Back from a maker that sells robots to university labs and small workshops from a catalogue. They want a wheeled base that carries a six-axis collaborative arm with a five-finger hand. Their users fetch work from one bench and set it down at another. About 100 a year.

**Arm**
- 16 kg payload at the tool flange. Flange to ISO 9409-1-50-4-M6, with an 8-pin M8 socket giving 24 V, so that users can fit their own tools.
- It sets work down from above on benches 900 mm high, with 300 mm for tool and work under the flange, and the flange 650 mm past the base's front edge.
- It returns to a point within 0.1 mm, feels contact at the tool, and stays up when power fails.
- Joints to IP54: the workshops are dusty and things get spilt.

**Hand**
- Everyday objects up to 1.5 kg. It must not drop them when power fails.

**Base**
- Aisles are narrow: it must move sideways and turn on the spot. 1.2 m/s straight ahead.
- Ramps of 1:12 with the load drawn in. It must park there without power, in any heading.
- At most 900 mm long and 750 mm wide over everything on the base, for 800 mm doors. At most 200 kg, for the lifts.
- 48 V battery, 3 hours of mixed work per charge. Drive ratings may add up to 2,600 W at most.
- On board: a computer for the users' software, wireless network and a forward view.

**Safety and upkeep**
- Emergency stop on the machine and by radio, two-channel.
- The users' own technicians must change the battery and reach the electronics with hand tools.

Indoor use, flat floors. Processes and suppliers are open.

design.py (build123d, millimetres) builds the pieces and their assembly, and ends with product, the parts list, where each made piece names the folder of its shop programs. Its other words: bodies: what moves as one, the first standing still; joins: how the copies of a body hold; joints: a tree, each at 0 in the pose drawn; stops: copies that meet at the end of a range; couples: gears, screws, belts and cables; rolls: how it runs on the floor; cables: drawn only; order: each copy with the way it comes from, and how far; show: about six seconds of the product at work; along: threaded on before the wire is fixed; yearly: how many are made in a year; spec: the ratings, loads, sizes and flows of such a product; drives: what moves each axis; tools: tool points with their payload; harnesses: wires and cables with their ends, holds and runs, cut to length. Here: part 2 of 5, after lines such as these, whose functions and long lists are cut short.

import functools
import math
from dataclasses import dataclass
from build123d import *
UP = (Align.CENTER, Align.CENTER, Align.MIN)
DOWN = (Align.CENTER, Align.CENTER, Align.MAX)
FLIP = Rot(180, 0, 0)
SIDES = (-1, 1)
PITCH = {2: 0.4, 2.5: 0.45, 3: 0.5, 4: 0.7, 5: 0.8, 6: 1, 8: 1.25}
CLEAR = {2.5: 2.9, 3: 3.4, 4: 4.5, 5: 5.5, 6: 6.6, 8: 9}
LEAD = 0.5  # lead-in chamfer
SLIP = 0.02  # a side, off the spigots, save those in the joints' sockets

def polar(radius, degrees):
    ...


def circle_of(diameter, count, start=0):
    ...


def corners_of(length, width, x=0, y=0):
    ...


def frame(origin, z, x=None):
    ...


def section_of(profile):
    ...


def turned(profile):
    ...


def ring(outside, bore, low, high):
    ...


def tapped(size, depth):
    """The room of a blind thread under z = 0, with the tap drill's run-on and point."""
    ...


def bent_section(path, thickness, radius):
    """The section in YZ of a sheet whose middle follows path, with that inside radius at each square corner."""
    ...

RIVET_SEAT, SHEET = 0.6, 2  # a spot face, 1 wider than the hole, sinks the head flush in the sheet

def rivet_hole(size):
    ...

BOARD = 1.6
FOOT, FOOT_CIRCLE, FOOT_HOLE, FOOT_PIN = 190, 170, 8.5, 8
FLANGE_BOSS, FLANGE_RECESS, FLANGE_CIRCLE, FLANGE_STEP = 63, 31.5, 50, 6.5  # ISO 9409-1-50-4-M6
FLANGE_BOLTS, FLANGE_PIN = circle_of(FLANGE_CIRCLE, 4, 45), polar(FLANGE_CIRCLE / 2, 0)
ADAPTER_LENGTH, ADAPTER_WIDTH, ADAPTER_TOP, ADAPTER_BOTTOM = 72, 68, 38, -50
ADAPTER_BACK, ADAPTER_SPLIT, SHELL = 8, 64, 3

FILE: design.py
ADAPTER_RING = (56, 44, 35, -6)  # outside, inside, x, z
ADAPTER_SLEEVE, SLEEVE_COLLAR = 8, (14, 2)  # takes the screws' preload off the plastic
ADAPTER_MIDDLE = (ADAPTER_TOP + ADAPTER_BOTTOM) / 2
ADAPTER_SCREWS = corners_of(54, 74, 0, ADAPTER_MIDDLE)
HAND_BOARD, HAND_BOARD_X, HAND_BOARD_Z = (58, 50), 20, 0
HAND_BOARD_SCREWS = [(-25, 0), (25, 0)]
TANG, TANG_SCREWS = (12, 40), [(-13, -36), (13, -36), (-13, -43), (13, -43)]
HAND_CABLE, CABLE_HOLE, MOTOR_LEAD_HOLE = 3.6, (48, 0), (50, -10)
PALM_SPLIT = 21
PALM_ROWS = [(-51, 13, 70, 82), (-72, 15, 62, 91), (-94, 17, 52, 89), (-111.8, 18, 43, 84)]  # z, back, front, width
KNUCKLE_X, KNUCKLE_Z, FINGER_PITCH = 31, -106, 20
FINGER_Y = [(k - 1.5) * FINGER_PITCH for k in range(4)]
THUMB_ROOT, THUMB_SWING = (53, -38, -99), (23, 47)  # its pin; degrees outward when shut and open
THUMB_OFFSET = 8.5  # the pin stands so far outside the thumb's middle, so the tendon swings it in
FINGER_WIDTH, FINGER_DEPTH, FORK, EYE = 17, 15, 8, 4.2
FORK_SLOT, TONGUE, ROOT_TONGUE, HEEL = (6.5, 11), 4.2, 5, 5  # the heel behind each fork stops the next segment at straight
KNUCKLE, PHALANX, FINGERTIP = 22, 26, 25
KNUCKLE_PAD = 2.5  # rubber, squeezed between knuckle and palm; it centres the finger
FINGER_PIN, PIN_LENGTH, PRINT_PLAY = 3, 16, 0.3
PIN_HOLE, PIN_DRILL = 2.9, 2.95  # as printed, and the drill that sizes it for the press fit
TIP_PIN, TIP_PIN_LENGTH, PULLEY_PIN, PULLEY_PIN_PAST = 16.5, 14, 10, 3.4
PULLEYS, PULLEY_WIDTH, PULLEY_SLOT = {12: 5.5, 10: 4.5, 8: 3.5}, 3, 3.4  # diameter: radius of the tendon on it
TENDON_Y, TENDON_Z, TENDON_WAY = 3.8, PULLEYS[12], 2
LIGAMENT, LIGAMENT_WAY, LIGAMENT_Z, KNOT_X, KNOT = 2, 2.4, -5.2, 11.6, 4.5
HAND_MOTOR = frame((36, 23, -69), (0, 1, 0), (1, 0, 0))  # its front face
HAND_MOTOR_LENGTH, HAND_BRAKE = 54, (13, 9)  # the spring-applied brake on its tail keeps the grip without power: diameter, length
MOTOR_PLATE, MOTOR_PLATE_SCREWS = (30, 28, 2), circle_of(17, 2, 90)
MOTOR_SADDLE, HAND_MOTOR_CAN = HAND_MOTOR * Pos(0, 0, -31.5), 21.6  # palm and cover hold the can between them here
PALM_SCREWS = [(-12, -54.5), (12, -54.5), (-20, -103), (20, -103)]
PALM_FLOOR, PULLEY_BLOCK = KNUCKLE_Z + 6.5, (30, -84)  # back and top of the block whose slots take the palm's pulleys


def adapter_skin():
    with BuildPart() as skin:
        with BuildSketch(Plane.YZ), Locations((0, ADAPTER_MIDDLE)):
            RectangleRounded(ADAPTER_WIDTH, ADAPTER_TOP - ADAPTER_BOTTOM, 9)
        extrude(amount=ADAPTER_LENGTH)
        fillet(skin.faces().sort_by(Axis.X)[-1].edges(), 6)
    return skin.part


def make_hand_adapter():
    outside, inside, x, z = ADAPTER_RING
    with BuildPart() as adapter:
        add(adapter_skin())
        split(bisect_by=Plane.YZ.offset(ADAPTER_SPLIT), keep=Keep.BOTTOM)
        with BuildSketch(Plane.XZ), Locations((x, z)):
            Circle(outside / 2)
            Circle(inside / 2, mode=Mode.SUBTRACT)
        extrude(amount=ADAPTER_WIDTH / 2 + 3, both=True)
        with BuildSketch(Plane.YZ.offset(ADAPTER_BACK)):
            with Locations((0, ADAPTER_MIDDLE)):
                RectangleRounded(ADAPTER_WIDTH - 2 * SHELL, ADAPTER_TOP - ADAPTER_BOTTOM - 2 * SHELL, 6)
            with Locations(*ADAPTER_SCREWS):
                Rectangle(9, 9, mode=Mode.SUBTRACT)
        extrude(amount=ADAPTER_LENGTH, mode=Mode.SUBTRACT)
        with BuildSketch(Plane.YZ.offset(ADAPTER_BACK)), Locations((0, ADAPTER_BOTTOM + 10)):  # seat of the palm's tang
            Rectangle(TANG[1], 18)
        extrude(amount=PALM_SPLIT - ADAPTER_BACK)
        with BuildSketch(Plane.YZ.offset(PALM_SPLIT)), Locations((0, ADAPTER_BOTTOM)):
            Rectangle(TANG[1] + 2 * PRINT_PLAY, 4 * SHELL)
        extrude(amount=ADAPTER_LENGTH, mode=Mode.SUBTRACT)
        with BuildSketch(Plane.YZ.offset(ADAPTER_BACK)), Locations(*HAND_BOARD_SCREWS):
            Circle(3.5)
        extrude(amount=HAND_BOARD_X - ADAPTER_BACK)
        with Locations(frame((0, 0, 0), (-1, 0, 0))):  # spigot for ISO 9409-1-50-4-M6
            add(turned([(0, 0), (FLANGE_RECESS / 2 - 0.15, 0), (FLANGE_RECESS / 2 - 0.15, 4, 0.8), (0, 4)]))
        with BuildSketch(Plane.YZ):
            with Locations(*FLANGE_BOLTS):
                Circle((ADAPTER_SLEEVE + PRINT_PLAY) / 2)
            with Locations((0, FLANGE_CIRCLE / 2)):
                Circle(3 + PRINT_PLAY / 2)
        extrude(amount=ADAPTER_BACK, mode=Mode.SUBTRACT)
        for face, points in ((ADAPTER_SPLIT, ADAPTER_SCREWS), (HAND_BOARD_X, HAND_BOARD_SCREWS), (PALM_SPLIT, TANG_SCREWS)):
            with BuildSketch(Plane.YZ.offset(face)), Locations(*points):
                Circle(1.15)
            extrude(amount=-10, mode=Mode.SUBTRACT)
        with Locations((*CABLE_HOLE, ADAPTER_TOP)):
            Cylinder(4, 3 * SHELL, mode=Mode.SUBTRACT)
    return adapter.part


def make_adapter_sleeve():
    bore, body, collar, top = 3.2, ADAPTER_SLEEVE / 2, SLEEVE_COLLAR[0] / 2, ADAPTER_BACK + SLEEVE_COLLAR[1]
    return turned([(bore, 0), (body, 0), (body, ADAPTER_BACK), (collar, ADAPTER_BACK), (collar, top), (bore, top)])


COVER_FLOOR = 2.5


def make_adapter_cover():
    with BuildPart() as cover:
        add(adapter_skin())
        split(bisect_by=Plane.YZ.offset(ADAPTER_SPLIT), keep=Keep.TOP)
        with BuildSketch(Plane.YZ.offset(ADAPTER_SPLIT)), Locations((0, ADAPTER_MIDDLE)):
            RectangleRounded(44, 76, 6)
        extrude(amount=ADAPTER_LENGTH - ADAPTER_SPLIT - SHELL, mode=Mode.SUBTRACT)
        with BuildSketch(Plane.YZ.offset(ADAPTER_SPLIT)), Locations((0, ADAPTER_MIDDLE)), GridLocations(ADAPTER_WIDTH - 3 * SHELL - 2 * PRINT_PLAY, 0, 2, 1):
            Rectangle(SHELL, 64)  # lips that locate it
        extrude(amount=-2)
        with Locations(*[frame((ADAPTER_SPLIT + COVER_FLOOR, y, z), (1, 0, 0)) for y, z in ADAPTER_SCREWS]):
            Cylinder(3.1, 10, align=UP, mode=Mode.SUBTRACT)
            Cylinder(CLEAR[3] / 2, COVER_FLOOR, align=DOWN, mode=Mode.SUBTRACT)
    return cover.part


def make_hand_board():
    with BuildPart() as board:
        with BuildSketch():
            RectangleRounded(*HAND_BOARD, 3)
            with Locations(*HAND_BOARD_SCREWS):
                Circle(3.2 / 2, mode=Mode.SUBTRACT)
        extrude(amount=BOARD)
    return board.part


def make_hand_grommet():
    return turned([(HAND_CABLE / 2, -SHELL - 1.5), (3.9, -SHELL - 1.5), (4.6, -SHELL), (4, -SHELL), (4, 0), (5.5, 0), (5.5, 1.5, 0.8), (HAND_CABLE / 2, 1.5)])


@functools.cache
def palm_skin(wall=0):
    with BuildPart() as skin:
        for z, back, front, width in PALM_ROWS:
            with BuildSketch(Plane.XY.offset(z)), Locations(((back + front) / 2, 0)):
                RectangleRounded(front - back - 2 * wall, width - 2 * wall, 0.28 * (front - back) - wall)
        loft()
    return skin.part


def palm_room():
    with BuildPart() as room:
        add(palm_skin(2))
        split(bisect_by=Plane.XY.offset(PALM_ROWS[0][0] - 4.5), keep=Keep.BOTTOM)
        split(bisect_by=Plane.XY.offset(PALM_FLOOR), keep=Keep.TOP)
        with BuildSketch(Plane.YZ), Locations(*[p for p in PALM_SCREWS if p[1] > PALM_FLOOR]):
            Rectangle(7, 6)
        extrude(amount=PALM_SPLIT + 10, mode=Mode.SUBTRACT)
    return room.part


def finger_root(y):
    return frame((KNUCKLE_X, y, KNUCKLE_Z), (1, 0, 0), (0, 0, -1))


THUMB_PLACE = frame(THUMB_ROOT, (0, 0, -1), (1, 0, 0))
THUMB_SHUT, THUMB_TURN = THUMB_PLACE * Rot(0, 0, THUMB_SWING[0]), -11  # where the tendon turns from the palm into the thumb
THUMB_EYELET, THUMB_ANCHOR = (11, 1.6), frame((26, -43, -96), (0, -1, 0))  # the ends of the ligament that swings the thumb out
# The palm's pulleys: diameter and place, with z toward the side that the pin comes from
FINGER_PULLEYS = [(12, frame((KNUCKLE_X + TENDON_Z, k * FINGER_PITCH, PALM_FLOOR + 6.5), (-1, 0, 0), (0, 0, 1))) for k in (-1, 0, 1)]
THUMB_PULLEYS = [(12, THUMB_SHUT * frame((THUMB_TURN, s * TENDON_Y - THUMB_OFFSET, 0), (0, 1, 0), (0, 0, 1))) for s in SIDES]
INDEX_PULLEY = (8, THUMB_SHUT * frame((THUMB_TURN - TENDON_Z, TENDON_Y - THUMB_OFFSET + PULLEYS[8], -10), (1, 0, 0), (0, 0, -1)))
INDEX_SLOT = INDEX_PULLEY[0] + 2.4
THUMB_STRAND = (THUMB_SHUT * Pos(THUMB_TURN - TENDON_Z, -TENDON_Y - THUMB_OFFSET, -10)).position
CROSS_PULLEYS = [(8, frame((THUMB_STRAND.X, y, THUMB_STRAND.Z), (1, 0, 0), (0, 0, 1))) for y in (29, THUMB_STRAND.Y + PULLEYS[8])]
# The palm's pins: length, the floor of the hole, and the way from there to the outside
ROOT_PINS = [(PIN_LENGTH, THUMB_PLACE * Pos(0, 0, -PIN_LENGTH / 2), PIN_LENGTH), *[(PIN_LENGTH, finger_root(y) * Pos(0, 0, 6) * FLIP, PIN_LENGTH) for y in FINGER_Y]]
PULLEY_PINS = [(PIN_LENGTH, THUMB_SHUT * frame((THUMB_TURN, 1.2 - THUMB_OFFSET - FINGER_WIDTH / 2, 0), (0, 1, 0)), 28),
               *[(PULLEY_PIN, place * Pos(0, 0, -PULLEY_PIN_PAST), 12 if size == 12 else 22) for size, place in (*FINGER_PULLEYS, INDEX_PULLEY, *CROSS_PULLEYS)]]
PALM_PINS = ROOT_PINS + PULLEY_PINS


def thumb_cuts():
    """The thumb's root face stops on the ball when shut, and its tongue on the pocket's outer wall when open."""
    strands, room = [(0, s * TENDON_Y - THUMB_OFFSET) for s in SIDES], max(PULLEYS) + 2 * PRINT_PLAY
    with BuildPart() as cuts:
        with BuildSketch():
            Circle(EYE + PRINT_PLAY)
            Rectangle(2 * FORK, EYE + PRINT_PLAY, align=(Align.MIN, Align.MAX))
            Rectangle(2 * FORK, 2 * EYE, rotation=THUMB_SWING[1] - THUMB_SWING[0], align=(Align.MIN, Align.CENTER))
        extrude(amount=ROOT_TONGUE / 2 + PRINT_PLAY, both=True)
        with BuildSketch(Plane.XY.offset(TENDON_Z)), Locations(*strands):
            Polygon((THUMB_TURN, -1), (FORK + 1, -1), (FORK + 1, 4.5), (2, 1), (THUMB_TURN, 1), align=None)
        extrude(amount=TENDON_WAY / 2, both=True)
        for _, y in strands:
            with BuildSketch(Plane.XZ.offset(-y)), Locations((THUMB_TURN, 10)):
                SlotCenterToCenter(20, room, rotation=90)
            extrude(amount=PULLEY_SLOT / 2, both=True)
    return cuts.part


def make_palm():
    plate_long, plate_wide, plate = MOTOR_PLATE
    with BuildPart() as room:
        add(palm_room())
        with Locations((PULLEY_BLOCK[0], 0, PULLEY_BLOCK[1])):
            Box(40, 100, 20, align=(Align.MIN, Align.CENTER, Align.MAX), mode=Mode.SUBTRACT)
        with Locations(HAND_MOTOR * Pos(0, 0, plate / 2)), GridLocations(0, plate_wide, 1, 2):
            Box(80, 5, plate + 4, mode=Mode.SUBTRACT)  # ribs that hold the motor plate
        with BuildSketch(Plane.XY.offset(PALM_FLOOR)):
            for ((size, first), *_, (_, last)), ends in ((FINGER_PULLEYS, 1), (CROSS_PULLEYS, 3)):
                with Locations((first.position.X, (first.position.Y + last.position.Y) / 2)):
                    Rectangle(PULLEY_SLOT, abs(last.position.Y - first.position.Y) + size + ends)
            with Locations(Pos(tuple(INDEX_PULLEY[1].position)[:2]) * Rot(0, 0, -THUMB_SWING[0])):
                Rectangle(PULLEY_SLOT, INDEX_SLOT)
                with Locations((0, INDEX_SLOT / 2)):  # its end opens into the finger pulleys' slot
                    Rectangle(PULLEY_SLOT, TENDON_WAY, align=Align.MAX)
            with Locations((KNUCKLE_X + TENDON_Z + 3, FINGER_Y[-1] + TENDON_Y + 0.4)):  # from the little finger to the spool
                Rectangle(9, PULLEY_SLOT)
        extrude(amount=20)
        with BuildSketch(Plane.XY.offset(PULLEY_BLOCK[1])), Locations((KNUCKLE_X + TENDON_Z, HAND_MOTOR.position.Y + plate / 2)):
            Rectangle(PULLEY_SLOT, plate + 6)  # that slot parts the lower rib right through
        extrude(amount=5)
        with BuildSketch(Plane(MOTOR_SADDLE)):
            with Locations((12, 0)):
                Rectangle(36, 2 * (HAND_MOTOR.position.Z - PULLEY_BLOCK[1]))
            with Locations((-10, 0)):
                SlotCenterToCenter(20, HAND_MOTOR_CAN + PRINT_PLAY, mode=Mode.SUBTRACT)
        extrude(amount=SHELL / 2, both=True, mode=Mode.SUBTRACT)
    with BuildPart() as palm:
        add(palm_skin())
        with BuildSketch(Plane(THUMB_SHUT)):  # ball of the thumb
            with Locations((-7, 0)):
                SlotCenterToCenter(14, FINGER_DEPTH)
            with Locations((FORK, -THUMB_OFFSET)):
                Rectangle(24, FINGER_WIDTH, align=(Align.MAX, Align.CENTER))
        extrude(amount=PIN_LENGTH / 2, both=True)
        with BuildSketch(Plane.YZ.offset(PALM_SPLIT)), Locations((0, ADAPTER_BOTTOM + 8)):
            Rectangle(TANG[1], 21)
        extrude(amount=TANG[0])
        add(room.part, mode=Mode.SUBTRACT)
        split(bisect_by=Plane.YZ.offset(PALM_SPLIT), keep=Keep.TOP)
        with Locations(HAND_MOTOR * Pos(-1, 0, plate / 2)):
            Box(plate_long + 2.2, plate_wide + PRINT_PLAY, plate + PRINT_PLAY, mode=Mode.SUBTRACT)
        with BuildSketch(Plane(HAND_MOTOR).offset(-HAND_MOTOR_LENGTH)), Locations((-10, 0)):  # the brake's way in
            SlotCenterToCenter(20, HAND_BRAKE[0] + 2 * PRINT_PLAY)
        extrude(amount=-HAND_BRAKE[1] - PRINT_PLAY, mode=Mode.SUBTRACT)
        with Locations(*map(finger_root, FINGER_Y)):
            with Locations((3, 0, 0)):
                Box(15.4, 2 * (EYE + PRINT_PLAY), ROOT_TONGUE + 2 * PRINT_PLAY, mode=Mode.SUBTRACT)
            with Locations(*[(0, s * (TENDON_Y + 0.4), TENDON_Z) for s in SIDES]):
                Cylinder(1.3, 2 * FORK, rotation=(0, 90, 0), mode=Mode.SUBTRACT)
        with Locations(THUMB_SHUT):
            add(thumb_cuts(), mode=Mode.SUBTRACT)
        for _, place, reach in PALM_PINS:
            with Locations(place):
                Cylinder(PIN_HOLE / 2, reach, align=UP, mode=Mode.SUBTRACT)
        with Locations(THUMB_ANCHOR):
            Cylinder(LIGAMENT_WAY / 2, 8, mode=Mode.SUBTRACT)
        with BuildSketch(Plane.YZ.offset(PALM_SPLIT)), Locations(*PALM_SCREWS):
            Circle(1.15)
        extrude(amount=9, mode=Mode.SUBTRACT)
        with Locations(*[frame((PALM_SPLIT + COVER_FLOOR, y, z), (1, 0, 0)) for y, z in TANG_SCREWS]):
            Cylinder(3.1, TANG[0], align=UP, mode=Mode.SUBTRACT)
            Cylinder(CLEAR[3] / 2, COVER_FLOOR, align=DOWN, mode=Mode.SUBTRACT)
        with Locations((*MOTOR_LEAD_HOLE, PALM_ROWS[0][0])):
            Cylinder(10, 10, mode=Mode.SUBTRACT)  # the motor's lead and plug
    return palm.part


PALM_COVER_FLOOR, PALM_COVER_POCKET = 1.5, 5.8  # the wall under and round each screw head, and the head's pocket


def make_palm_cover():
    upper, boss = PALM_SCREWS[:2], PALM_COVER_POCKET + 2 * PALM_COVER_FLOOR
    with BuildPart() as room:
        add(palm_room())
        with BuildSketch(Plane.YZ), Locations(*upper):
            RectangleRounded(boss, boss, 2)
        extrude(amount=PALM_SPLIT + 1, mode=Mode.SUBTRACT)
        with Locations(HAND_MOTOR * Pos(0, 0, MOTOR_PLATE[2] / 2)):
            Box(80, MOTOR_PLATE[1] + 5, MOTOR_PLATE[2] + 2, mode=Mode.SUBTRACT)  # a rib that shuts the motor plate's grooves
    with BuildPart() as cover:
        add(palm_skin())
        add(room.part, mode=Mode.SUBTRACT)
        split(bisect_by=Plane.YZ.offset(PALM_SPLIT), keep=Keep.BOTTOM)
        with Locations(MOTOR_SADDLE * Pos(-HAND_MOTOR_CAN / 2, 0)):
            Box(9, 10, SHELL, align=(Align.MAX, Align.CENTER, Align.CENTER))
        with Locations(*[frame((PALM_SPLIT - PALM_COVER_FLOOR, y, z), (-1, 0, 0)) for y, z in PALM_SCREWS]):
            Cylinder(PALM_COVER_POCKET / 2, 10, align=UP, mode=Mode.SUBTRACT)
            Cylinder(CLEAR[3] / 2, PALM_COVER_FLOOR, align=DOWN, mode=Mode.SUBTRACT)
        with BuildSketch(Plane.YZ.offset(PALM_SPLIT - PALM_COVER_FLOOR)), Locations(*upper):  # the upper pockets open toward the adapter
            Rectangle(PALM_COVER_POCKET, PALM_COVER_POCKET, align=(Align.CENTER, Align.MIN))
        extrude(amount=-10, mode=Mode.SUBTRACT)
    return cover.part


def finger_body(length, forked=True):
    """From the root face to the round end; x runs along the finger and it bends toward +z."""
    edge, low, high = 2 if forked else 5.5, min(PULLEYS.values()), max(PULLEYS.values())
    with BuildPart() as body:
        with BuildSketch(Plane.XZ), Locations((length / 2, 0)):
            SlotCenterToCenter(length, FINGER_DEPTH)
        extrude(amount=FINGER_WIDTH / 2, both=True)
        fillet(body.edges().filter_by(Axis.Y, reverse=True), edge)
        split(bisect_by=Plane.YZ.offset(FORK), keep=Keep.TOP)
        if forked:
            with BuildSketch(Plane.YZ.offset(length)):
                RectangleRounded(FINGER_WIDTH, FINGER_DEPTH, edge)
                with Locations((0, HEEL)):
                    Rectangle(FINGER_WIDTH, FINGER_DEPTH, mode=Mode.SUBTRACT)
            extrude(amount=FORK)
            with Locations((length - FORK_SLOT[0], 0, 0)):
                Box(2 * FORK, FORK_SLOT[1], FINGER_DEPTH, align=(Align.MIN, Align.CENTER, Align.CENTER), mode=Mode.SUBTRACT)
            with Locations((length, 0, 0)):
                Cylinder(PIN_HOLE / 2, FINGER_WIDTH, rotation=(90, 0, 0), mode=Mode.SUBTRACT)
        else:
            with BuildSketch(Plane.XY.offset(low)), Locations((TIP_PIN, 5)):  # the pulley that turns the tendon back goes in from the side
                SlotCenterToCenter(10, min(PULLEYS) + 2 * PRINT_PLAY, rotation=90)
            extrude(amount=PULLEY_SLOT / 2, both=True, mode=Mode.SUBTRACT)
            with Locations((TIP_PIN, 0, 0)):
                Hole(PIN_HOLE / 2)
        with BuildSketch(Plane.YZ), Locations((0, (low + high) / 2 if forked else low)), GridLocations(2 * TENDON_Y, 0, 2, 1):
            SlotCenterToCenter(high - low if forked else 0.5, TENDON_WAY, rotation=90)
        extrude(amount=length if forked else TIP_PIN, mode=Mode.SUBTRACT)
        with BuildSketch(Plane.YZ), Locations((0, LIGAMENT_Z)):
            Circle(LIGAMENT_WAY / 2)
        extrude(amount=length if forked else KNOT_X, mode=Mode.SUBTRACT)
        with Locations((KNOT_X, 0, LIGAMENT_Z + KNOT / 2)):  # the ligament's knot lies here, so each joint has its own spring
            Cylinder(KNOT / 2, FINGER_DEPTH, align=DOWN, mode=Mode.SUBTRACT)
    return body.part


def finger_segment(body, plane, thickness, width):
    with BuildPart() as segment:
        add(body)
        with BuildSketch(plane):
            Circle(EYE)
            Rectangle(FORK + 1, width, align=(Align.MIN, Align.CENTER))
            Circle((FINGER_PIN + PRINT_PLAY) / 2, mode=Mode.SUBTRACT)
        extrude(amount=thickness / 2, both=True)
    return segment.part


def make_finger_knuckle():
    return finger_segment(finger_body(KNUCKLE), Plane.XY, ROOT_TONGUE, 2 * EYE)


def make_thumb_knuckle():
    body = finger_body(KNUCKLE)
    with BuildPart() as segment:
        with Locations((0, -THUMB_OFFSET)):
            add(body)
        with BuildSketch():
            with Locations((THUMB_EYELET[0] / 2, 0)):
                SlotCenterToCenter(THUMB_EYELET[0], 2 * EYE)
            Circle((FINGER_PIN + PRINT_PLAY) / 2, mode=Mode.SUBTRACT)
            with Locations(THUMB_EYELET):
                Circle(LIGAMENT_WAY / 2, mode=Mode.SUBTRACT)
        extrude(amount=ROOT_TONGUE / 2, both=True)
    return segment.part


def make_finger_phalanx():
    return finger_segment(finger_body(PHALANX), Plane.XZ, TONGUE, 7)


def make_fingertip():
    return finger_segment(finger_body(FINGERTIP - FINGER_DEPTH / 2, forked=False), Plane.XZ, TONGUE, 7)


def make_knuckle_pad():
    with BuildPart() as pad:
        with BuildSketch():
            RectangleRounded(FINGER_WIDTH - 1, FINGER_DEPTH - 1, 2)
            with Locations((0, -ROOT_TONGUE / 2 - PRINT_PLAY)):
                Rectangle(2 * TENDON_Y + TENDON_WAY, FINGER_DEPTH, align=(Align.CENTER, Align.MIN), mode=Mode.SUBTRACT)
        extrude(amount=KNUCKLE_PAD)
    return pad.part


def tendon_pulley(size):
    """A ball bearing with a groove in its outer ring."""
    half = [(FINGER_PIN / 2, PULLEY_WIDTH / 2), (2.2, PULLEY_WIDTH / 2), (2.2, 1.3), (size / 2, 1.3), (size / 2, 0.9), (PULLEYS[size] - 0.3, 0.6)]
    return turned([(r, -z) for r, z in half] + half[::-1])


def make_hand_gearmotor():
    with BuildPart() as case:
        revolve(section_of([(0, -HAND_MOTOR_LENGTH), (HAND_MOTOR_CAN / 2, -HAND_MOTOR_LENGTH, 1), (HAND_MOTOR_CAN / 2, -22), (11, -22), (11, 0), (5, 0), (5, 2), (2.05, 2), (2.05, -8), (0, -8)]), Axis.Z)
        with Locations((0, 0, -HAND_MOTOR_LENGTH)):
            Cylinder(HAND_BRAKE[0] / 2, HAND_BRAKE[1], align=DOWN)
        with Locations(*MOTOR_PLATE_SCREWS):
            Cylinder(2.5 / 2, 5, align=DOWN, mode=Mode.SUBTRACT)
    return case.part


def make_hand_gearmotor_shaft():
    with BuildPart() as shaft:
        with Locations((0, 0, -7.9)):
            Cylinder(2, 20.4, align=UP)
        with Locations((-2.5, 0, 5)):
            Box(2, 4, 10, align=UP, mode=Mode.SUBTRACT)
    return shaft.part


def make_hand_motor_plate():
    with BuildPart() as plate:
        with BuildSketch():
            RectangleRounded(*MOTOR_PLATE[:2], 1)
            Circle(5.1, mode=Mode.SUBTRACT)
            with Locations(*MOTOR_PLATE_SCREWS):
                Circle(2.7 / 2, mode=Mode.SUBTRACT)
        extrude(amount=MOTOR_PLATE[2])
    return plate.part


SPOOL_PROFILE = [(2.01, 5), (10, 5), (10, 9.5), (7, 9.5), (7, 11.5), (10, 11.5), (10, 13, 0.3), (2.01, 13)]
SPOOL_KNOT, KNOT_HOLE = (8, 0, 13), 1.5  # both ends of the tendon are knotted behind this hole
SPOOL_SCREW = frame((-5.5, 0, 7.25), (-1, 0, 0))


def make_tendon_spool():
    with BuildPart() as spool:
        revolve(section_of(SPOOL_PROFILE), Axis.Z)
        with Locations(SPOOL_SCREW):
            Cylinder(1.5, 9.4, mode=Mode.SUBTRACT)
        with Locations(SPOOL_KNOT):
            Cylinder(KNOT_HOLE / 2, 2, align=DOWN, mode=Mode.SUBTRACT)
    return spool.part


# ================================================================ BASE
WHEELBASE, TRACK, WHEEL = 430, 550, 254
TUB_LENGTH, TUB_WIDTH, TUB_FLOOR, TUB_TOP = 620, 390, 55, 330
BODY_LENGTH, BODY_WIDTH, LEDGE = 726, 596, 460  # under the panels
DECK_LENGTH, DECK_WIDTH, DECK_TOP = 710, 580, 510
PLATE, PANEL, DECK, TUBE = 3, 1.5, 10, 40
TRAY_TOP = TUB_TOP + SHEET
TUB_INSIDE = TUB_WIDTH - 2 * PLATE
# The rear wall is heavy plate, to balance the arm over the front axle. Too thick to weld to sheet, it is screwed between the tub's sides
# and to the tray beside the inner posts
REAR_WALL, REAR_WALL_LAP, REAR_WALL_PLAY, REAR_WALL_THREAD = 25, 19, 0.2, 14
REAR_WALL_SCREWS = [(9, z) for z in (85, 195, 305)]  # from the wall's inner face, height
REAR_WALL_X, REAR_WALL_HOLE = TUB_LENGTH / 2 - REAR_WALL_LAP, 10  # the tray's holes leave room for the weldment's scatter
FRAME_TOP = DECK_TOP - PANEL - DECK
FRAME_Z = FRAME_TOP - TUBE / 2
RAIL_LENGTH, CROSS_LENGTH = DECK_LENGTH - 2 * PANEL, DECK_WIDTH - 2 * PANEL - 2 * TUBE
RAIL_Y, END_RAIL_X, MID_RAIL_X = (CROSS_LENGTH + TUBE) / 2, (RAIL_LENGTH - TUBE) / 2, 30
POST_HEIGHT = FRAME_TOP - TUBE - TRAY_TOP
POST_X, POST_Y, LATCH_X, LATCH_Z = (BODY_LENGTH - TUBE) / 2, (BODY_WIDTH - TUBE) / 2, 155, 352
INNER_POST_Y = 160  # they take the deck's load down to the corners of the tub
DECK_COLUMNS = [s * (MID_RAIL_X + 100 * k) for s in SIDES for k in range(4)]
DECK_ROWS = [104 * (k - 2.5) for k in range(6)]
BAND_SCREW_Z, SIDE_SCREWS, END_SCREWS = 474, (-320, -185, -50, 50, 185, 320), (-200, 0, 200)
CORNER_SCREW_Z, CORNER_SCREW_Y = (352, 436), 196
PEDESTAL_X, PEDESTAL_HEIGHT, PEDESTAL_WALL, PEDESTAL_FLANGE = 195, 350, 5, 15
PEDESTAL_BOLTS, PEDESTAL_BORE, HEAD_BORE = circle_of(150, 8, 22.5), 110, 90
DECK_BOX, DECK_BOX_AT = (250, 150, 130), (-188, 156)
DECK_GRID = [(x, y) for x in DECK_COLUMNS for y in DECK_ROWS if math.hypot(x - PEDESTAL_X, y) > FOOT / 2 + 6 and math.dist((x, y), DECK_BOX_AT) > DECK_BOX[1] / 2]
DECK_BOLTS = [(x, y) for x, y in DECK_GRID if abs(y) > CROSS_LENGTH / 2 or abs(x) > END_RAIL_X - TUBE / 2 or x == MID_RAIL_X]
DECK_THREADS = [p for p in DECK_GRID if p not in DECK_BOLTS]
DECK_EYES = [(0, s * 202) for s in SIDES]  # open M8 threads, for lashing a load
ANTENNAS, ANTENNA_HOLE = [(295, 205), (-295, -205)], 16.5
ARM_CABLE_HOLE, BOX_CABLE_HOLE = 60, (-268, 158, 36)

# ---------------------------------------------------------------- mecanum wheel; z points outward, hand is +1 or -1
ROLLERS, ROLLER_CIRCLE, ROLLER_ANGLE = 12, 220, 45
ROLLER_SPAN, ROLLER_LENGTH, ROLLER_END = 104, 101.6, 23.5
ROLLER_CORE, ROLLER_BORE, NEEDLE_SEAT, ROLLER_AXLE = 16, 10, 12, 8  # the seats are for needle bearings HK0810
NEEDLE_WIDTH, NEEDLE_SUNK, THRUST_WASHER = 10, 0.5, 1
HUB, HUB_WIDTH, HUB_BORE, HUB_WEB, HUB_PILOT = 156, 92, 130, 11, 50
PLATE_SCREWS, HUB_SCREWS = circle_of(140, 12, 15), circle_of(80, 6)
WHEEL_PLATE, TAB_BEND = 4, 7.5  # thickness, inside radius
TAB_ROOT, TAB_TIP, TAB_RELIEF = 88, 8.5, 6
HUB_THREAD = 11
ROLLER_SIN, ROLLER_COS = math.sin(math.radians(ROLLER_ANGLE)), math.cos(math.radians(ROLLER_ANGLE))
TAB_SETBACK = TAB_BEND * math.tan(math.radians(ROLLER_ANGLE / 2))
TAB_START = (ROLLER_SPAN / 2 - HUB_WIDTH / 2 * ROLLER_COS) / ROLLER_SIN - TAB_SETBACK
TAB_HOLE = (HUB_WIDTH / 2 - ROLLER_SPAN / 2 * ROLLER_COS) / ROLLER_SIN - TAB_SETBACK
TAB_OUTER = ROLLER_CIRCLE / 2 + TAB_TIP


def wheel_plate_outline(hand, outer):
    """The flat middle of a side plate, up to where the tabs begin to bend."""
    tooth = [(TAB_OUTER, TAB_START - 5), (TAB_OUTER, TAB_START), (TAB_ROOT, TAB_START), (TAB_ROOT, TAB_START - 2), (TAB_ROOT - TAB_RELIEF, TAB_START - 2)]
    turns = [Rot(0, 0, hand * k * 360 / ROLLERS) for k in range(ROLLERS)]
    with BuildSketch() as outline:
        Polygon(*[tuple((turn * Pos(x, hand * y)).position)[:2] for turn in turns for x, y in tooth][::hand], align=None)
        with Locations(*[turn * Pos(TAB_ROOT - TAB_RELIEF / 2, hand * (TAB_START - 2)) for turn in turns]):
            Circle(TAB_RELIEF / 2, mode=Mode.SUBTRACT)
        with Locations(*PLATE_SCREWS):
            Circle(CLEAR[5] / 2, mode=Mode.SUBTRACT)
        if outer:
            with Locations(*HUB_SCREWS):
                Circle(CLEAR[6] / 2, mode=Mode.SUBTRACT)
        else:
            Circle(HUB_BORE / 2 - 8, mode=Mode.SUBTRACT)
    return outline.sketch


def wheel_tab_outline(hand):
    """One tab beyond its bend."""
    eye = (ROLLER_CIRCLE / 2, hand * TAB_HOLE)
    run = ROLLER_CIRCLE / 2 - TAB_ROOT
    slope = math.degrees(math.atan2(TAB_HOLE, run) + math.asin(TAB_TIP / math.hypot(TAB_HOLE, run)))
    touch, top = [Vector(eye) + Vector(polar(TAB_TIP, hand * a)) for a in (90 + slope, 60)]
    with BuildSketch() as tab:
        with BuildLine():
            Polyline(touch, (TAB_ROOT, 0), (TAB_OUTER, 0), (TAB_OUTER, hand * TAB_HOLE))
            ThreePointArc((TAB_OUTER, hand * TAB_HOLE), top, touch)
        make_face()
        with Locations(eye):
            Circle(CLEAR[5] / 2, mode=Mode.SUBTRACT)
    return tab.sketch

def wheel_plate(hand, outer):
    hinge = Pos(0, hand * TAB_START, -TAB_BEND)
    with BuildPart() as tab:
        with BuildSketch(Plane.XZ.offset(-hand * TAB_START)), Locations((TAB_ROOT, 0)):
            Rectangle(TAB_OUTER - TAB_ROOT, WHEEL_PLATE, align=Align.MIN)
        revolve(axis=Axis(hinge.position, (-hand, 0, 0)), revolution_arc=ROLLER_ANGLE)
        bent = Plane(hinge * Rot(-hand * ROLLER_ANGLE, 0, 0) * Pos(0, 0, TAB_BEND))
        with BuildSketch(bent):
            add(wheel_tab_outline(hand))
        extrude(amount=WHEEL_PLATE, dir=bent.z_dir)
    with BuildPart() as plate:
        extrude(wheel_plate_outline(hand, outer), WHEEL_PLATE, dir=(0, 0, 1))
        with PolarLocations(0, ROLLERS):
            add(tab.part)
    return plate.part


def make_outer_wheel_plate_left():
    return wheel_plate(-1, True)


def make_outer_wheel_plate_right():
    return wheel_plate(1, True)


def make_inner_wheel_plate_left():
    return wheel_plate(-1, False)


def make_inner_wheel_plate_right():
    return wheel_plate(1, False)


HUB_SEAT = HUB_WIDTH / 2 - HUB_WEB
HUB_PROFILE = [(HUB_BORE / 2, -HUB_WIDTH / 2, 1), (HUB / 2, -HUB_WIDTH / 2, LEAD), (HUB / 2, HUB_WIDTH / 2, LEAD), (HUB_PILOT / 2, HUB_WIDTH / 2, LEAD),
               (HUB_PILOT / 2, HUB_SEAT, 1), (HUB_BORE / 2, HUB_SEAT)]


def make_wheel_hub():
    with BuildPart() as hub:
        revolve(section_of(HUB_PROFILE), Axis.Z)
        with Locations(Pos(0, 0, HUB_WIDTH / 2), FLIP * Pos(0, 0, HUB_WIDTH / 2)), Locations(*PLATE_SCREWS):
            add(tapped(5, HUB_THREAD), mode=Mode.SUBTRACT)
        with Locations(*HUB_SCREWS):
            Hole(CLEAR[6] / 2)
    return hub.part


TREAD_KEY = (14.8, 3, 16)  # grooves in the core that lock the tread: diameter, width, far flank from the end


def tread_key():
    floor, width, flank = TREAD_KEY
    return ring(ROLLER_CORE + 1, floor, ROLLER_LENGTH / 2 - flank, ROLLER_LENGTH / 2 - flank + width)


def make_roller_tread():
    half = ROLLER_LENGTH / 2
    with BuildPart() as tread:
        with BuildSketch(Plane.XZ):
            with BuildLine():
                Polyline((ROLLER_END / 2, half), (ROLLER_CORE / 2, half), (ROLLER_CORE / 2, -half), (ROLLER_END / 2, -half))
                ThreePointArc((ROLLER_END / 2, -half), ((WHEEL - ROLLER_CIRCLE) / 2, 0), (ROLLER_END / 2, half))
            make_face()
        revolve(axis=Axis.Z)
        with Locations(Location(), FLIP):
            add(tread_key())
    return tread.part


NEEDLE_FLOOR = ROLLER_LENGTH / 2 - NEEDLE_SUNK - NEEDLE_WIDTH
ROLLER_CORE_END = [(ROLLER_CORE / 2, ROLLER_LENGTH / 2), (NEEDLE_SEAT / 2, ROLLER_LENGTH / 2, 0.3), (NEEDLE_SEAT / 2, NEEDLE_FLOOR), (ROLLER_BORE / 2, NEEDLE_FLOOR)]
ROLLER_CORE_PROFILE = [(r, -z, *edge) for r, z, *edge in reversed(ROLLER_CORE_END)] + ROLLER_CORE_END
ROLLER_AXLE_PROFILE = [(0, -ROLLER_SPAN / 2), (ROLLER_AXLE / 2, -ROLLER_SPAN / 2, 0.3), (ROLLER_AXLE / 2, ROLLER_SPAN / 2, 0.3), (0, ROLLER_SPAN / 2)]


def make_roller_core():
    with BuildPart() as core:
        revolve(section_of(ROLLER_CORE_PROFILE), Axis.Z)
        with Locations(Location(), FLIP):
            add(tread_key(), mode=Mode.SUBTRACT)
    return core.part


def make_roller_axle():
    with BuildPart() as axle:
        revolve(section_of(ROLLER_AXLE_PROFILE), Axis.Z)
        with Locations(Pos(0, 0, ROLLER_SPAN / 2), FLIP * Pos(0, 0, ROLLER_SPAN / 2)):
            add(tapped(5, HUB_THREAD), mode=Mode.SUBTRACT)
    return axle.part


def make_needle_bearing():
    bore, cup = ROLLER_AXLE / 2 + 0.015, NEEDLE_SEAT / 2 + 0.015
    return turned([(bore, -NEEDLE_WIDTH), (cup, -NEEDLE_WIDTH, 0.4), (cup, 0, 0.4), (bore, 0)])


def make_thrust_washer():
    return ring(ROLLER_CORE, ROLLER_AXLE + 0.2, 0, THRUST_WASHER)


# The wheel motor: z = 0 on the tub's wall, pointing outward
MOTOR_FLANGE, MOTOR_PILOT, MOTOR_CAN, MOTOR_NOSE, MOTOR_LENGTH = (128, 10), 90, 86, 96, 96
MOTOR_TAIL, MOTOR_LEADS = (60, 30), 36.5  # cover of brake and encoder; the leads leave beside it along the axis, so they pass the wall's hole
MOTOR_SCREWS, MOTOR_RING = circle_of(112, 6), 8
MOTOR_OUTPUT = (TRACK - TUB_WIDTH) / 2 + HUB_SEAT
OUTPUT_THREAD = 14


def make_wheel_motor():
    (flange, thick), tail, shoulder = MOTOR_FLANGE, MOTOR_TAIL[0] / 2, MOTOR_TAIL[1] - MOTOR_LENGTH
    with BuildPart() as case:
        revolve(section_of([(0, -MOTOR_LENGTH), (tail, -MOTOR_LENGTH, 3), (tail, shoulder), (MOTOR_CAN / 2, shoulder, 1),
                            (MOTOR_CAN / 2, -13), (MOTOR_PILOT / 2 - 0.2, -13, 1), (MOTOR_PILOT / 2 - 0.2, 0),
                            (flange / 2, 0), (flange / 2, thick, 1), (MOTOR_NOSE / 2, thick), (MOTOR_NOSE / 2, MOTOR_OUTPUT - 16.3, 1), (30.05, MOTOR_OUTPUT - 16.3),
                            (30.05, 49.9), (0, 49.9)]), Axis.Z)
        with Locations(*MOTOR_SCREWS):
            Cylinder(CLEAR[8] / 2, thick, align=UP, mode=Mode.SUBTRACT)
    return case.part


def make_wheel_motor_output():
    with BuildPart() as flange:
        revolve(section_of([(0, 50), (30, 50), (30, MOTOR_OUTPUT - 16), (MOTOR_NOSE / 2, MOTOR_OUTPUT - 16), (MOTOR_NOSE / 2, MOTOR_OUTPUT, LEAD),
                            (HUB_PILOT / 2 - SLIP, MOTOR_OUTPUT), (HUB_PILOT / 2 - SLIP, MOTOR_OUTPUT + 6, LEAD), (0, MOTOR_OUTPUT + 6)]), Axis.Z)
        with Locations(*[(x, y, MOTOR_OUTPUT) for x, y in HUB_SCREWS]):
            Cylinder(3, OUTPUT_THREAD, align=DOWN, mode=Mode.SUBTRACT)
    return flange.part


def make_motor_ring():
    with BuildPart() as plate:
        with BuildSketch():
            Circle(MOTOR_FLANGE[0] / 2 + 0.5)
            Circle(MOTOR_PILOT / 2 + 0.5, mode=Mode.SUBTRACT)
            with Locations(*MOTOR_SCREWS):
                Circle(8 / 2, mode=Mode.SUBTRACT)
        extrude(amount=MOTOR_RING)
    return plate.part


# ---------------------------------------------------------------- electric units in the base
@dataclass(frozen=True)
class Unit:
    """A bought box on a foot plate with four M4 holes. ports: name -> connector, face, place along the face, height."""
    size: tuple
    holes: tuple
    ports: dict
    at: tuple = (0, 0)
    fins: int = 0
    tapped: bool = False  # screwed from behind, without the foot plate

    screws = property(lambda u: corners_of(*u.holes, *u.at))

    def port(self, name):
        _, face, along, high = self.ports[name]
        length, width, height = self.size
        side = 1 if face[0] == "+" else -1
        if face[1] == "z":
            return frame((along, high, height), (0, 0, 1), (1, 0, 0))
        if face[1] == "x":
            return frame((side * length / 2, along, high), (side, 0, 0), (0, 1, 0))
        return frame((along, side * width / 2, high), (0, side, 0), (1, 0, 0))


UNIT_FOOT, UNIT_THREAD, SOCKET_RIM = 2, 9, 2
SOCKETS = {"RJ45": (16, 14), "USB-A": (15, 8), "SMA": (7, 7), "ferrule": (17, 10), "Mini-Fit 2x2": (12, 12), "Mini-Fit 2x3": (16, 12), "Micro-Fit 2x2": (9, 9), "Micro-Fit 2x3": (12, 9), "Micro-Fit 2x4": (15, 9),
           "XT30": (12, 7), "pluggable 5.08 2": (13, 12), "pluggable 3.81 2": (10, 9), "pluggable 3.81 4": (18, 9), "pluggable 3.81 6": (25, 9)}
ARM_PLUG_Y = -160  # a hand reaches the arm's plug here with the right side panel off
ARM_CONTROLLER = Unit((168, 380, 145), (184, 340), at=(-130, 0), fins=12, ports={
    "supply": ("pluggable 5.08 2", "+x", -60, 60), "arm": ("Mini-Fit 2x2", "+x", ARM_PLUG_Y, 95), "lan": ("RJ45", "+x", 45, 50), "stop": ("pluggable 3.81 4", "-x", 30, 120),
    "zone": ("Micro-Fit 2x4", "-x", 150, 110)})
DISTRIBUTOR = Unit((190, 50, 45), (110, 66), at=(112, -150), ports={
    "in": ("ferrule", "-x", 0, 28), "to contactor": ("ferrule", "+x", -12, 28), "from contactor": ("ferrule", "+x", 12, 28), "arm": ("ferrule", "+y", -80, 28),
    "rear right": ("ferrule", "+y", -54, 28), "rear left": ("ferrule", "+y", -28, 28), "charge": ("ferrule", "+y", -2, 28), "front left": ("ferrule", "+y", 24, 28),
    "front right": ("ferrule", "+y", 50, 28), "converter": ("ferrule", "+y", 80, 28)})
CONTACTOR = Unit((45, 60, 95), (30, 72), at=(285, -150), ports={"in": ("ferrule", "-x", -12, 28), "out": ("ferrule", "-x", 12, 28), "coil": ("pluggable 3.81 6", "-y", 0, 55)})
COMPUTER = Unit((160, 100, 55), (100, 116), at=(112, 170), fins=7, ports={
    "lan": ("RJ45", "-y", -55, 30), "can": ("Micro-Fit 2x2", "-y", 0, 30), "imu": ("USB-A", "-y", 35, 30), "camera": ("USB-A", "-y", 62, 40),
    "supply": ("pluggable 5.08 2", "+x", 36, 25), "router": ("RJ45", "-x", 38, 35)})
CONVERTER = Unit((60, 100, 40), (32, 116), at=(280, 115), fins=7, ports={
    "in": ("pluggable 5.08 2", "-x", -25, 25), "computer": ("pluggable 5.08 2", "+y", -19, 22), "safety": ("pluggable 3.81 2", "+y", 20, 22), "router": ("pluggable 3.81 2", "+y", 2, 22)})
SAFETY_CONTROLLER = Unit((60, 90, 60), (40, 106), at=(-265, 130), ports={
    "supply": ("pluggable 3.81 2", "+y", 10, 30), "stop": ("pluggable 3.81 4", "-y", 12, 40), "reset": ("pluggable 3.81 2", "+z", -15, -5),
    "arm": ("pluggable 3.81 4", "+z", -19, -32), "coil": ("pluggable 3.81 6", "+z", 15, -32), "drives": ("Micro-Fit 2x3", "-y", -15, 22), "aerial": ("SMA", "+y", -15, 45),
    "zone": ("Micro-Fit 2x4", "+z", 12, 20)})
FUSE_HOLDER = Unit((40, 70, 55), (20, 86), at=(-275, -105), ports={"in": ("ferrule", "+y", 0, 32), "out": ("ferrule", "-y", 0, 32)})
INERTIAL_UNIT = Unit((40, 40, 18), (56, 24), at=(266, -60), ports={"usb": ("USB-A", "+y", 0, 10)})
ROUTER = Unit((100, 80, 30), (80, 96), at=(-140, 158), ports={"lan": ("RJ45", "-x", 0, 18), "supply": ("pluggable 3.81 2", "-x", 22, 18), "aerial": ("SMA", "-x", -22, 18)})
WHEEL_DRIVE = Unit((100, 70, 30), (55, 50), tapped=True, ports={
    "motor": ("Mini-Fit 2x3", "+z", 0, -22), "encoder": ("Micro-Fit 2x3", "+z", 30, -22), "supply": ("XT30", "+z", 0, 20), "can in": ("Micro-Fit 2x3", "+z", 32, 20), "can out": ("Micro-Fit 2x3", "+z", -32, 20)})
TRAY_UNITS = {"Arm controller": ARM_CONTROLLER, "Distributor": DISTRIBUTOR, "Contactor": CONTACTOR, "Computer": COMPUTER, "Converter": CONVERTER,
              "Safety controller": SAFETY_CONTROLLER, "Fuse holder": FUSE_HOLDER, "Inertial unit": INERTIAL_UNIT}
DRIVE_X, DRIVE_Z, ROUTER_LIFT = 230, 247, 5


def boxed(unit):
    length, width, height = unit.size
    with BuildPart() as box:
        Box(length, width, height, align=UP)
        chamfer(box.edges().filter_by(Axis.Z), 2)
        if unit.fins:
            with Locations((0, 0, height)), GridLocations(0, (width - 10) / unit.fins, 1, unit.fins):
                Box(length - 12, (width - 10) / unit.fins / 2, 8, mode=Mode.SUBTRACT)
        if not unit.tapped:
            Box(unit.holes[0] + 12, unit.holes[1] + 12, UNIT_FOOT, align=UP)
        with Locations(*corners_of(*unit.holes)):
            Cylinder((4 if unit.tapped else CLEAR[4]) / 2, UNIT_THREAD, align=UP, mode=Mode.SUBTRACT)
        for name, (kind, *_) in unit.ports.items():
            with Locations(unit.port(name)):
                Box(*SOCKETS[kind], 2 * SOCKET_RIM)
    return box.part


def make_drive_cradle():
    """Carries a wheel drive in line with its holes while the screws are started from outside"""
    length, width, _ = WHEEL_DRIVE.size
    with BuildPart() as cradle:
        with BuildSketch():
            with Locations((0, -width / 2)):
                RectangleRounded(length + 20, 20, 3)
            Rectangle(length + 0.8, width + 0.4, mode=Mode.SUBTRACT)
        extrude(amount=MOTOR_RING)
    return cradle.part


BATTERY, PAD_ROOM = (400, 170, 175), 7
BATTERY_X, BATTERY_Z = BATTERY[0] / 2 + PAD_ROOM - REAR_WALL_X - REAR_WALL, TUB_FLOOR + PLATE + PANEL
BATTERY_SOCKET = (-160, 0, BATTERY[2] + 12)


def make_battery():
    with BuildPart() as pack:
        Box(*BATTERY, align=UP)
        chamfer(pack.edges(), 6)
        with Locations((0, 0, BATTERY[2] - 30)), PolarLocations(BATTERY[0] / 2, 2):  # a hand grip in each end, with a lip to pull on
            Box(56, 100, 24, mode=Mode.SUBTRACT)
            with Locations((-18, 0, 10)):
                Box(20, 100, 24, mode=Mode.SUBTRACT)
        with Locations(BATTERY_SOCKET):
            Box(18, 38, 12, align=DOWN)
    return pack.part


CRADLE_PATH = [(-87, 40), (-87, PANEL / 2), (87, PANEL / 2), (87, 40)]
CLAMP_TOP = BATTERY[2] + PANEL + 2.5 + SHEET / 2
CLAMP_PATH = [(25, SHEET / 2), (SHEET / 2, SHEET / 2), (SHEET / 2, CLAMP_TOP), (-45, CLAMP_TOP)]
CLAMP_WIDTH = 120
PAD = (110, 90, 10)  # foam between hatch, battery and stop


def make_battery_tray():
    with BuildPart() as tray:
        extrude(bent_section(CRADLE_PATH, PANEL, PANEL), BATTERY[0] / 2 + PAD_ROOM - 1, both=True)  # it reaches into the doorway
    return tray.part


def make_battery_stop():
    with BuildPart() as stop:
        extrude(bent_section(CLAMP_PATH, SHEET, SHEET), CLAMP_WIDTH / 2, both=True)
    return stop.part


def make_battery_pad():
    with BuildPart() as pad:
        with BuildSketch():
            RectangleRounded(*PAD[:2], 5)
        extrude(amount=PAD[2])
    return pad.part


BUTTON_HOLE, BUTTON_Z = 22.3, 415  # IEC 60947-5-1
STOP_Y, RESET_Y, ISOLATOR_Y, BUTTON_DEPTH = 0, 60, -205, 47


def panel_device(front):
    """The head of a 22 mm control: z = 0 is the panel's outside."""
    return turned([(0, -20), (10, -20), (10, -14), (11, -14), (11, 0), *front])


def contact_block(width, height):
    with BuildPart() as block:
        with Locations((0, 0, -BUTTON_DEPTH)):
            Box(width, height, BUTTON_DEPTH - 14, align=UP)
        with Locations((0, 0, -20)):
            Cylinder(10, 6, align=UP, mode=Mode.SUBTRACT)
    return block.part


def make_emergency_stop_button_contacts():
    return contact_block(30, 40)


def make_reset_button_contacts():
    return contact_block(30, 40)


def make_isolator_contacts():
    return contact_block(44, 60)


def make_emergency_stop_button():
    return panel_device([(14.75, 0), (14.75, 11), (11, 12), (11, 20), (20, 20), (20, 39, 5), (0, 39)])


def make_reset_button():
    return panel_device([(14.5, 0), (14.5, 9, 1.5), (11, 9), (11, 11), (0, 11)])


def make_isolator():
    with BuildPart() as switch:
        add(panel_device([(22, 0), (22, 8, 2), (0, 8)]))
        with BuildSketch(Plane.XY.offset(8)):
            SlotOverall(40, 10, rotation=90)
        extrude(amount=16)
    return switch.part


def make_panel_nut():
    with BuildPart() as nut:
        with BuildSketch():
            RegularPolygon(13.5, 6, major_radius=False)
            Circle(11, mode=Mode.SUBTRACT)
        extrude(amount=5)
    return nut.part


CAMERA, CAMERA_Z, CAMERA_SLOT = (124, 29, 26), 405, (160, 28)
WINDOW, WINDOW_SCREWS = (180, 108, 2), corners_of(116, 90, 0, -12)
CAMERA_BACK = BODY_LENGTH / 2 - 4 - CAMERA[2]
CAMERA_SCREWS, BRACKET_SCREWS = [(-45, 0), (45, 0)], [(-35, -16), (35, -16)]
BRACKET_PATH = [(-27, PANEL / 2), (PANEL / 2, PANEL / 2), (PANEL / 2, CAMERA_Z - TRAY_TOP + 15)]
BRACKET_WIDTH = 110


def make_depth_camera():
    with BuildPart() as camera:
        with BuildSketch():
            SlotOverall(*CAMERA[:2])
        extrude(amount=CAMERA[2])
        with Locations(*[(x, 0, CAMERA[2]) for x in (-47, -12, 12, 47)]):
            Cylinder(5, 2, mode=Mode.SUBTRACT)
        with Locations(*CAMERA_SCREWS):
            Cylinder(2, 8, align=UP, mode=Mode.SUBTRACT)
    return camera.part


def make_camera_bracket():
    with BuildPart() as bracket:
        extrude(bent_section(BRACKET_PATH, PANEL, PANEL), BRACKET_WIDTH / 2, both=True)
        with Locations(*BRACKET_SCREWS):
            Hole(CLEAR[4] / 2)
        with BuildSketch(Plane.XZ), Locations((0, CAMERA_Z - TRAY_TOP)):
            RectangleRounded(22, 14, 3)
            with Locations(*CAMERA_SCREWS):
                Circle(CLEAR[4] / 2)
        extrude(amount=5, both=True, mode=Mode.SUBTRACT)
    return bracket.part


def make_camera_window():
    with BuildPart() as pane:
        with BuildSketch():
            with Locations((0, sum(y for _, y in WINDOW_SCREWS) / 4)):
                RectangleRounded(*WINDOW[:2], 5)
            with Locations(*WINDOW_SCREWS):
                Circle(PANEL_HOLE / 2, mode=Mode.SUBTRACT)
        extrude(amount=WINDOW[2])
    return pane.part


CHARGE_Z, CHARGE_SCREWS, CHARGE_HOLE = 92, [(-54, 0), (54, 0)], 24


def make_charging_contacts():
    with BuildPart() as block:
        with BuildSketch():
            SlotOverall(130, 30)
            with Locations(*CHARGE_SCREWS):
                Circle(CLEAR[4] / 2, mode=Mode.SUBTRACT)
        extrude(amount=4)
        with GridLocations(48, 0, 2, 1):
            Box(40, 16, 6, align=UP)
        Cylinder(CHARGE_HOLE / 2 - 0.5, 10, align=DOWN)
    return block.part


def make_antenna():
    with BuildPart() as dome:
        with BuildSketch(Plane.XZ):
            with BuildLine():
                Polyline((0, 36), (0, 9), (27, 9), (27, 16))
                EllipticalCenterArc((0, 16), 27, 20, start_angle=0, arc_size=90)
            make_face()
        revolve(axis=Axis.Z)
    return dome.part


ANTENNA_STUD = 22


def make_antenna_base():
    return turned([(0, -ANTENNA_STUD), (8, -ANTENNA_STUD), (8, 0), (26, 0), (26, 9), (0, 9)])


def make_antenna_nut():
    with BuildPart() as nut:
        with BuildSketch():
            RegularPolygon(11, 6, major_radius=False)
            Circle(8, mode=Mode.SUBTRACT)
        extrude(amount=5)
    return nut.part


def make_wing_screw():
    with BuildPart() as screw:
        revolve(section_of([(0, -16), (3, -16), (3, 0), (13, 0), (13, 4, 1.5), (7, 4), (6, 13), (0, 13)]), Axis.Z)
        with BuildSketch(Plane.XZ), Locations((0, 16)):
            SlotOverall(34, 16)
        extrude(amount=1.5, both=True)
    return screw.part


TIE_SADDLE = 5


def make_tie_mount():
    with BuildPart() as mount:
        Box(19, 19, 1.5, align=UP)
        Box(9, 7, TIE_SADDLE, align=UP)
        with Locations((0, 0, 1.5)):
            Box(5, 7, 2, align=UP, mode=Mode.SUBTRACT)
    return mount.part


def make_deck_grommet():
    return grommet(BOX_CABLE_HOLE[2], PANEL + DECK)


def make_pedestal_grommet():
    return grommet(ARM_CABLE_HOLE, DECK)


def grommet(diameter, panel_thickness):
    hole, low = diameter / 2, -panel_thickness
    return turned([(hole - 2.5, low - 2), (hole + 1, low - 2), (hole + 1, low), (hole, low), (hole, 0), (hole + 3, 0), (hole + 3, 2, 1), (hole - 2.5, 2, 1)])


# ---------------------------------------------------------------- welded chassis
TUB_DRAIN, TUB_DRAINS = 6, [(0, s * 150) for s in SIDES]  # they let the coater's wash out of the floor
TUB_PATH = [(s * (TUB_WIDTH - PLATE) / 2, z) for s in SIDES for z in (TUB_TOP, TUB_FLOOR + PLATE / 2)[::-s]]
AXLES = [(s * WHEELBASE / 2, WHEEL / 2) for s in SIDES]
DRIVE_SCREWS = [p for s in SIDES for p in corners_of(*WHEEL_DRIVE.holes, s * DRIVE_X, DRIVE_Z)]
HATCH, HATCH_PLATE, HATCH_Z, DOORWAY = (244, 266), 5, 193, (180, 250)
HATCH_SCREWS = corners_of(220, 190, 0, HATCH_Z)
# Two blocks on the rear wall's outside, beside the hatch, keep the machine down when the shoulder's clutch slips
BALLAST, BALLAST_Y, BALLAST_PITCH, BALLAST_SEAT = (70, 230, 40), 165, 140, 22  # the seat of the screw heads is so far from the wall
BALLAST_SCREWS = corners_of(2 * BALLAST_Y, BALLAST_PITCH, 0, HATCH_Z)
TRAY_WINDOWS, WINDOW_CORNER = [((105, 0), (190, 200)), ((-260, 0), (52, 90))], 15
# Holes for rivet nuts: place on the skin, outward normal, thread
FRONT_WALL_HOLES = [((x, CHARGE_Z, SHEET), (0, 0, 1), 4) for x, _ in CHARGE_SCREWS]
TRAY_SCREWS = [p for unit in TRAY_UNITS.values() for p in unit.screws] + [(CAMERA_BACK - PANEL + y, x) for x, y in BRACKET_SCREWS]
TRAY_HOLES = [((x, y, SHEET), (0, 0, 1), 4) for x, y in TRAY_SCREWS]


def rivet_holes(holes):
    return [frame(at, normal) * rivet_hole(size) for at, normal, size in holes]


def make_tub():
    with BuildPart() as tub:
        extrude(bent_section(TUB_PATH, PLATE, PLATE), TUB_LENGTH / 2, both=True)
        with BuildSketch(Plane.XZ):
            with Locations(*AXLES):
                Circle(MOTOR_PILOT / 2)
                with Locations(Rot(0, 0, 90)), Locations(*MOTOR_SCREWS):
                    Circle(CLEAR[8] / 2)
            with Locations(*DRIVE_SCREWS):
                Circle(CLEAR[4] / 2)
            with Locations(*[(-REAR_WALL_X - deep, z) for deep, z in REAR_WALL_SCREWS]):
                Circle(CLEAR[8] / 2)
        extrude(amount=TUB_WIDTH, both=True, mode=Mode.SUBTRACT)
        with Locations(*TUB_DRAINS):
            Hole(TUB_DRAIN / 2)
    return tub.part


def tub_wall_outline(play=0):
    with BuildSketch() as wall:
        with Locations((0, TUB_TOP)):
            Rectangle(TUB_INSIDE - 2 * play, TUB_TOP - TUB_FLOOR - PLATE - 4 * play, align=(Align.CENTER, Align.MAX))
        chamfer(wall.vertices().group_by(Axis.Y)[0], PLATE + 1)
    return wall.sketch


def make_front_wall():
    with BuildPart() as wall:
        extrude(tub_wall_outline(), SHEET)
        with Locations((0, CHARGE_Z)):
            Hole(CHARGE_HOLE / 2)
        add(rivet_holes(FRONT_WALL_HOLES), mode=Mode.SUBTRACT)
    return wall.part


def rear_wall_screws(half_width=TUB_INSIDE / 2 - REAR_WALL_PLAY, top=TUB_TOP):
    """In the wall's top and side edges; each z points outward."""
    return ([frame((s * INNER_POST_Y, top, REAR_WALL / 2), (0, 1, 0)) for s in SIDES]
            + [frame((s * half_width, z, deep), (s, 0, 0)) for s in SIDES for deep, z in REAR_WALL_SCREWS])


def make_rear_wall():
    with BuildPart() as wall:
        extrude(tub_wall_outline(REAR_WALL_PLAY), REAR_WALL)
        with BuildSketch(), Locations((0, TUB_FLOOR)):
            RectangleRounded(DOORWAY[0], 2 * DOORWAY[1], 8)  # high enough for a hand at the battery's plug
        extrude(amount=REAR_WALL, mode=Mode.SUBTRACT)
        with Locations(*[(x, y, REAR_WALL) for x, y in HATCH_SCREWS]):
            add(tapped(5, REAR_WALL_THREAD), mode=Mode.SUBTRACT)
            Hole((5 - PITCH[5]) / 2)  # the tapping drill goes right through
        with Locations(*rear_wall_screws(), *[Pos(x, y, REAR_WALL) for x, y in BALLAST_SCREWS]):
            add(tapped(8, REAR_WALL_THREAD), mode=Mode.SUBTRACT)
    return wall.part


def make_ballast_block():
    with BuildPart() as block:
        Box(*BALLAST, align=UP)
        chamfer(block.edges(), 1)
        with Locations(*[(0, s * BALLAST_PITCH / 2, BALLAST_SEAT) for s in SIDES]):
            Cylinder(CLEAR[8] / 2, BALLAST_SEAT, align=DOWN, mode=Mode.SUBTRACT)
            Cylinder(15 / 2, BALLAST[2], align=UP, mode=Mode.SUBTRACT)
    return block.part


def make_battery_hatch():
    with BuildPart() as hatch:
        with BuildSketch():
            with Locations((0, HATCH_Z)):
                RectangleRounded(*HATCH, 8)
            with Locations(*HATCH_SCREWS):
                Circle(PANEL_HOLE / 2, mode=Mode.SUBTRACT)
        extrude(amount=HATCH_PLATE)
    return hatch.part


def make_tray():
    with BuildPart() as tray:
        with BuildSketch():
            RectangleRounded(BODY_LENGTH, BODY_WIDTH, 4)
            for middle, size in TRAY_WINDOWS:
                with Locations(middle):
                    RectangleRounded(*size, WINDOW_CORNER, mode=Mode.SUBTRACT)
            with Locations(*[(-REAR_WALL_X - REAR_WALL / 2, s * INNER_POST_Y) for s in SIDES]):
                Circle(REAR_WALL_HOLE / 2, mode=Mode.SUBTRACT)
        extrude(amount=SHEET)
        add(rivet_holes(TRAY_HOLES), mode=Mode.SUBTRACT)
    return tray.part


def edging(size):
    with BuildPart() as strip:
        with BuildSketch(Plane.XY.offset(-1)):
            RectangleRounded(size[0] + 6, size[1] + 6, WINDOW_CORNER + 3)
            RectangleRounded(size[0] - 2, size[1] - 2, WINDOW_CORNER - 1, mode=Mode.SUBTRACT)
        extrude(amount=SHEET + 2)
        with BuildSketch():
            Rectangle(size[0] + 10, size[1] + 10)
            RectangleRounded(*size, WINDOW_CORNER, mode=Mode.SUBTRACT)
        extrude(amount=SHEET, mode=Mode.SUBTRACT)
    return strip.part


def make_front_grommet_strip():
    return edging(TRAY_WINDOWS[0][1])


def make_rear_grommet_strip():
    return edging(TRAY_WINDOWS[1][1])


TUBE_CORNER = 4  # the frame's tubes lie along x
SIDE_RAIL_HOLES = ([((x, RAIL_Y - DECK_ROWS[-1], TUBE / 2), (0, 0, 1), 6) for x in DECK_COLUMNS]
                   + [((x, -TUBE / 2, BAND_SCREW_Z - FRAME_Z), (0, -1, 0), 5) for x in SIDE_SCREWS])
END_RAIL_HOLES = ([((y, END_RAIL_X - max(DECK_COLUMNS), TUBE / 2), (0, 0, 1), 6) for y in DECK_ROWS[1:-1]]
                  + [((y, -TUBE / 2, BAND_SCREW_Z - FRAME_Z), (0, -1, 0), 5) for y in END_SCREWS])
MID_RAIL_HOLES = [((y, 0, TUBE / 2), (0, 0, 1), 6) for y in DECK_ROWS[1:-1]]
POST_MIDDLE = TRAY_TOP + POST_HEIGHT / 2
CORNER_POST_HOLES = [((z - POST_MIDDLE, 0, TUBE / 2), (0, 0, 1), 5) for z in CORNER_SCREW_Z]
SIDE_POST_HOLES = [((LATCH_Z - POST_MIDDLE, 0, TUBE / 2), (0, 0, 1), 6)]


def square_tube(length, holes):
    with BuildPart() as tube:
        with BuildSketch(Plane.YZ):
            RectangleRounded(TUBE, TUBE, TUBE_CORNER)
            RectangleRounded(TUBE - 2 * SHEET, TUBE - 2 * SHEET, TUBE_CORNER - SHEET, mode=Mode.SUBTRACT)
        extrude(amount=length / 2, both=True)
        for cut in rivet_holes(holes):
            add(cut, mode=Mode.SUBTRACT)
    return tube.part


def make_inner_post():
    return square_tube(POST_HEIGHT, [])


def make_battery_brace():
    return square_tube(TUB_INSIDE, [])


def make_side_rail():
    return square_tube(RAIL_LENGTH, SIDE_RAIL_HOLES)


def make_end_rail():
    return square_tube(CROSS_LENGTH, END_RAIL_HOLES)


def make_middle_rail():
    return square_tube(CROSS_LENGTH, MID_RAIL_HOLES)


def make_corner_post():
    return square_tube(POST_HEIGHT, CORNER_POST_HOLES)


def make_side_post():
    return square_tube(POST_HEIGHT, SIDE_POST_HOLES)


# ---------------------------------------------------------------- panels; x runs along them, y inward from the posts' face
PANEL_STEP = (BODY_WIDTH - DECK_WIDTH) / 2
PANEL_PATH = [(-PANEL / 2, TUB_TOP), (-PANEL / 2, LEDGE + PANEL / 2), (PANEL_STEP - 0.4, LEDGE + PANEL / 2)]
CORNER_SCREWS = [(s * POST_Y, z) for s in SIDES for z in CORNER_SCREW_Z]
CORNER_NUTS = [(s * CORNER_SCREW_Y, z) for s in SIDES for z in CORNER_SCREW_Z]
CORNER_MIDDLE = ((POST_Y + CORNER_SCREW_Y) / 2, sum(CORNER_SCREW_Z) / 2)
PANEL_HOLE = 6  # room for the bends' scatter
END_BAND = DECK_WIDTH - 2 * PANEL - 1
BADGE, BADGE_Z = (176, 120, 78), 417


def panel(length, ledge_length, openings):
    with BuildPart() as sheet:
        extrude(bent_section(PANEL_PATH, PANEL, PANEL), length / 2, both=True)
        with BuildSketch(Plane.XZ):
            with Locations(*[(s * (ledge_length / 2 + 20), LEDGE - 2 * PANEL) for s in SIDES]):
                Rectangle(40, 20, align=(Align.CENTER, Align.MIN))
            add(openings)
        extrude(amount=20, both=True, mode=Mode.SUBTRACT)
    return sheet.part


def deck_band(length, screws):
    with BuildPart() as strip:
        with BuildSketch():
            with Locations((0, FRAME_Z)):
                RectangleRounded(length, TUBE - 1, 1)
            with Locations(*[(x, BAND_SCREW_Z) for x in screws]):
                Circle(PANEL_HOLE / 2, mode=Mode.SUBTRACT)
        extrude(amount=PANEL)
    return strip.part


def make_side_band():
    return deck_band(DECK_LENGTH, SIDE_SCREWS)


def make_end_band():
    return deck_band(END_BAND, END_SCREWS)
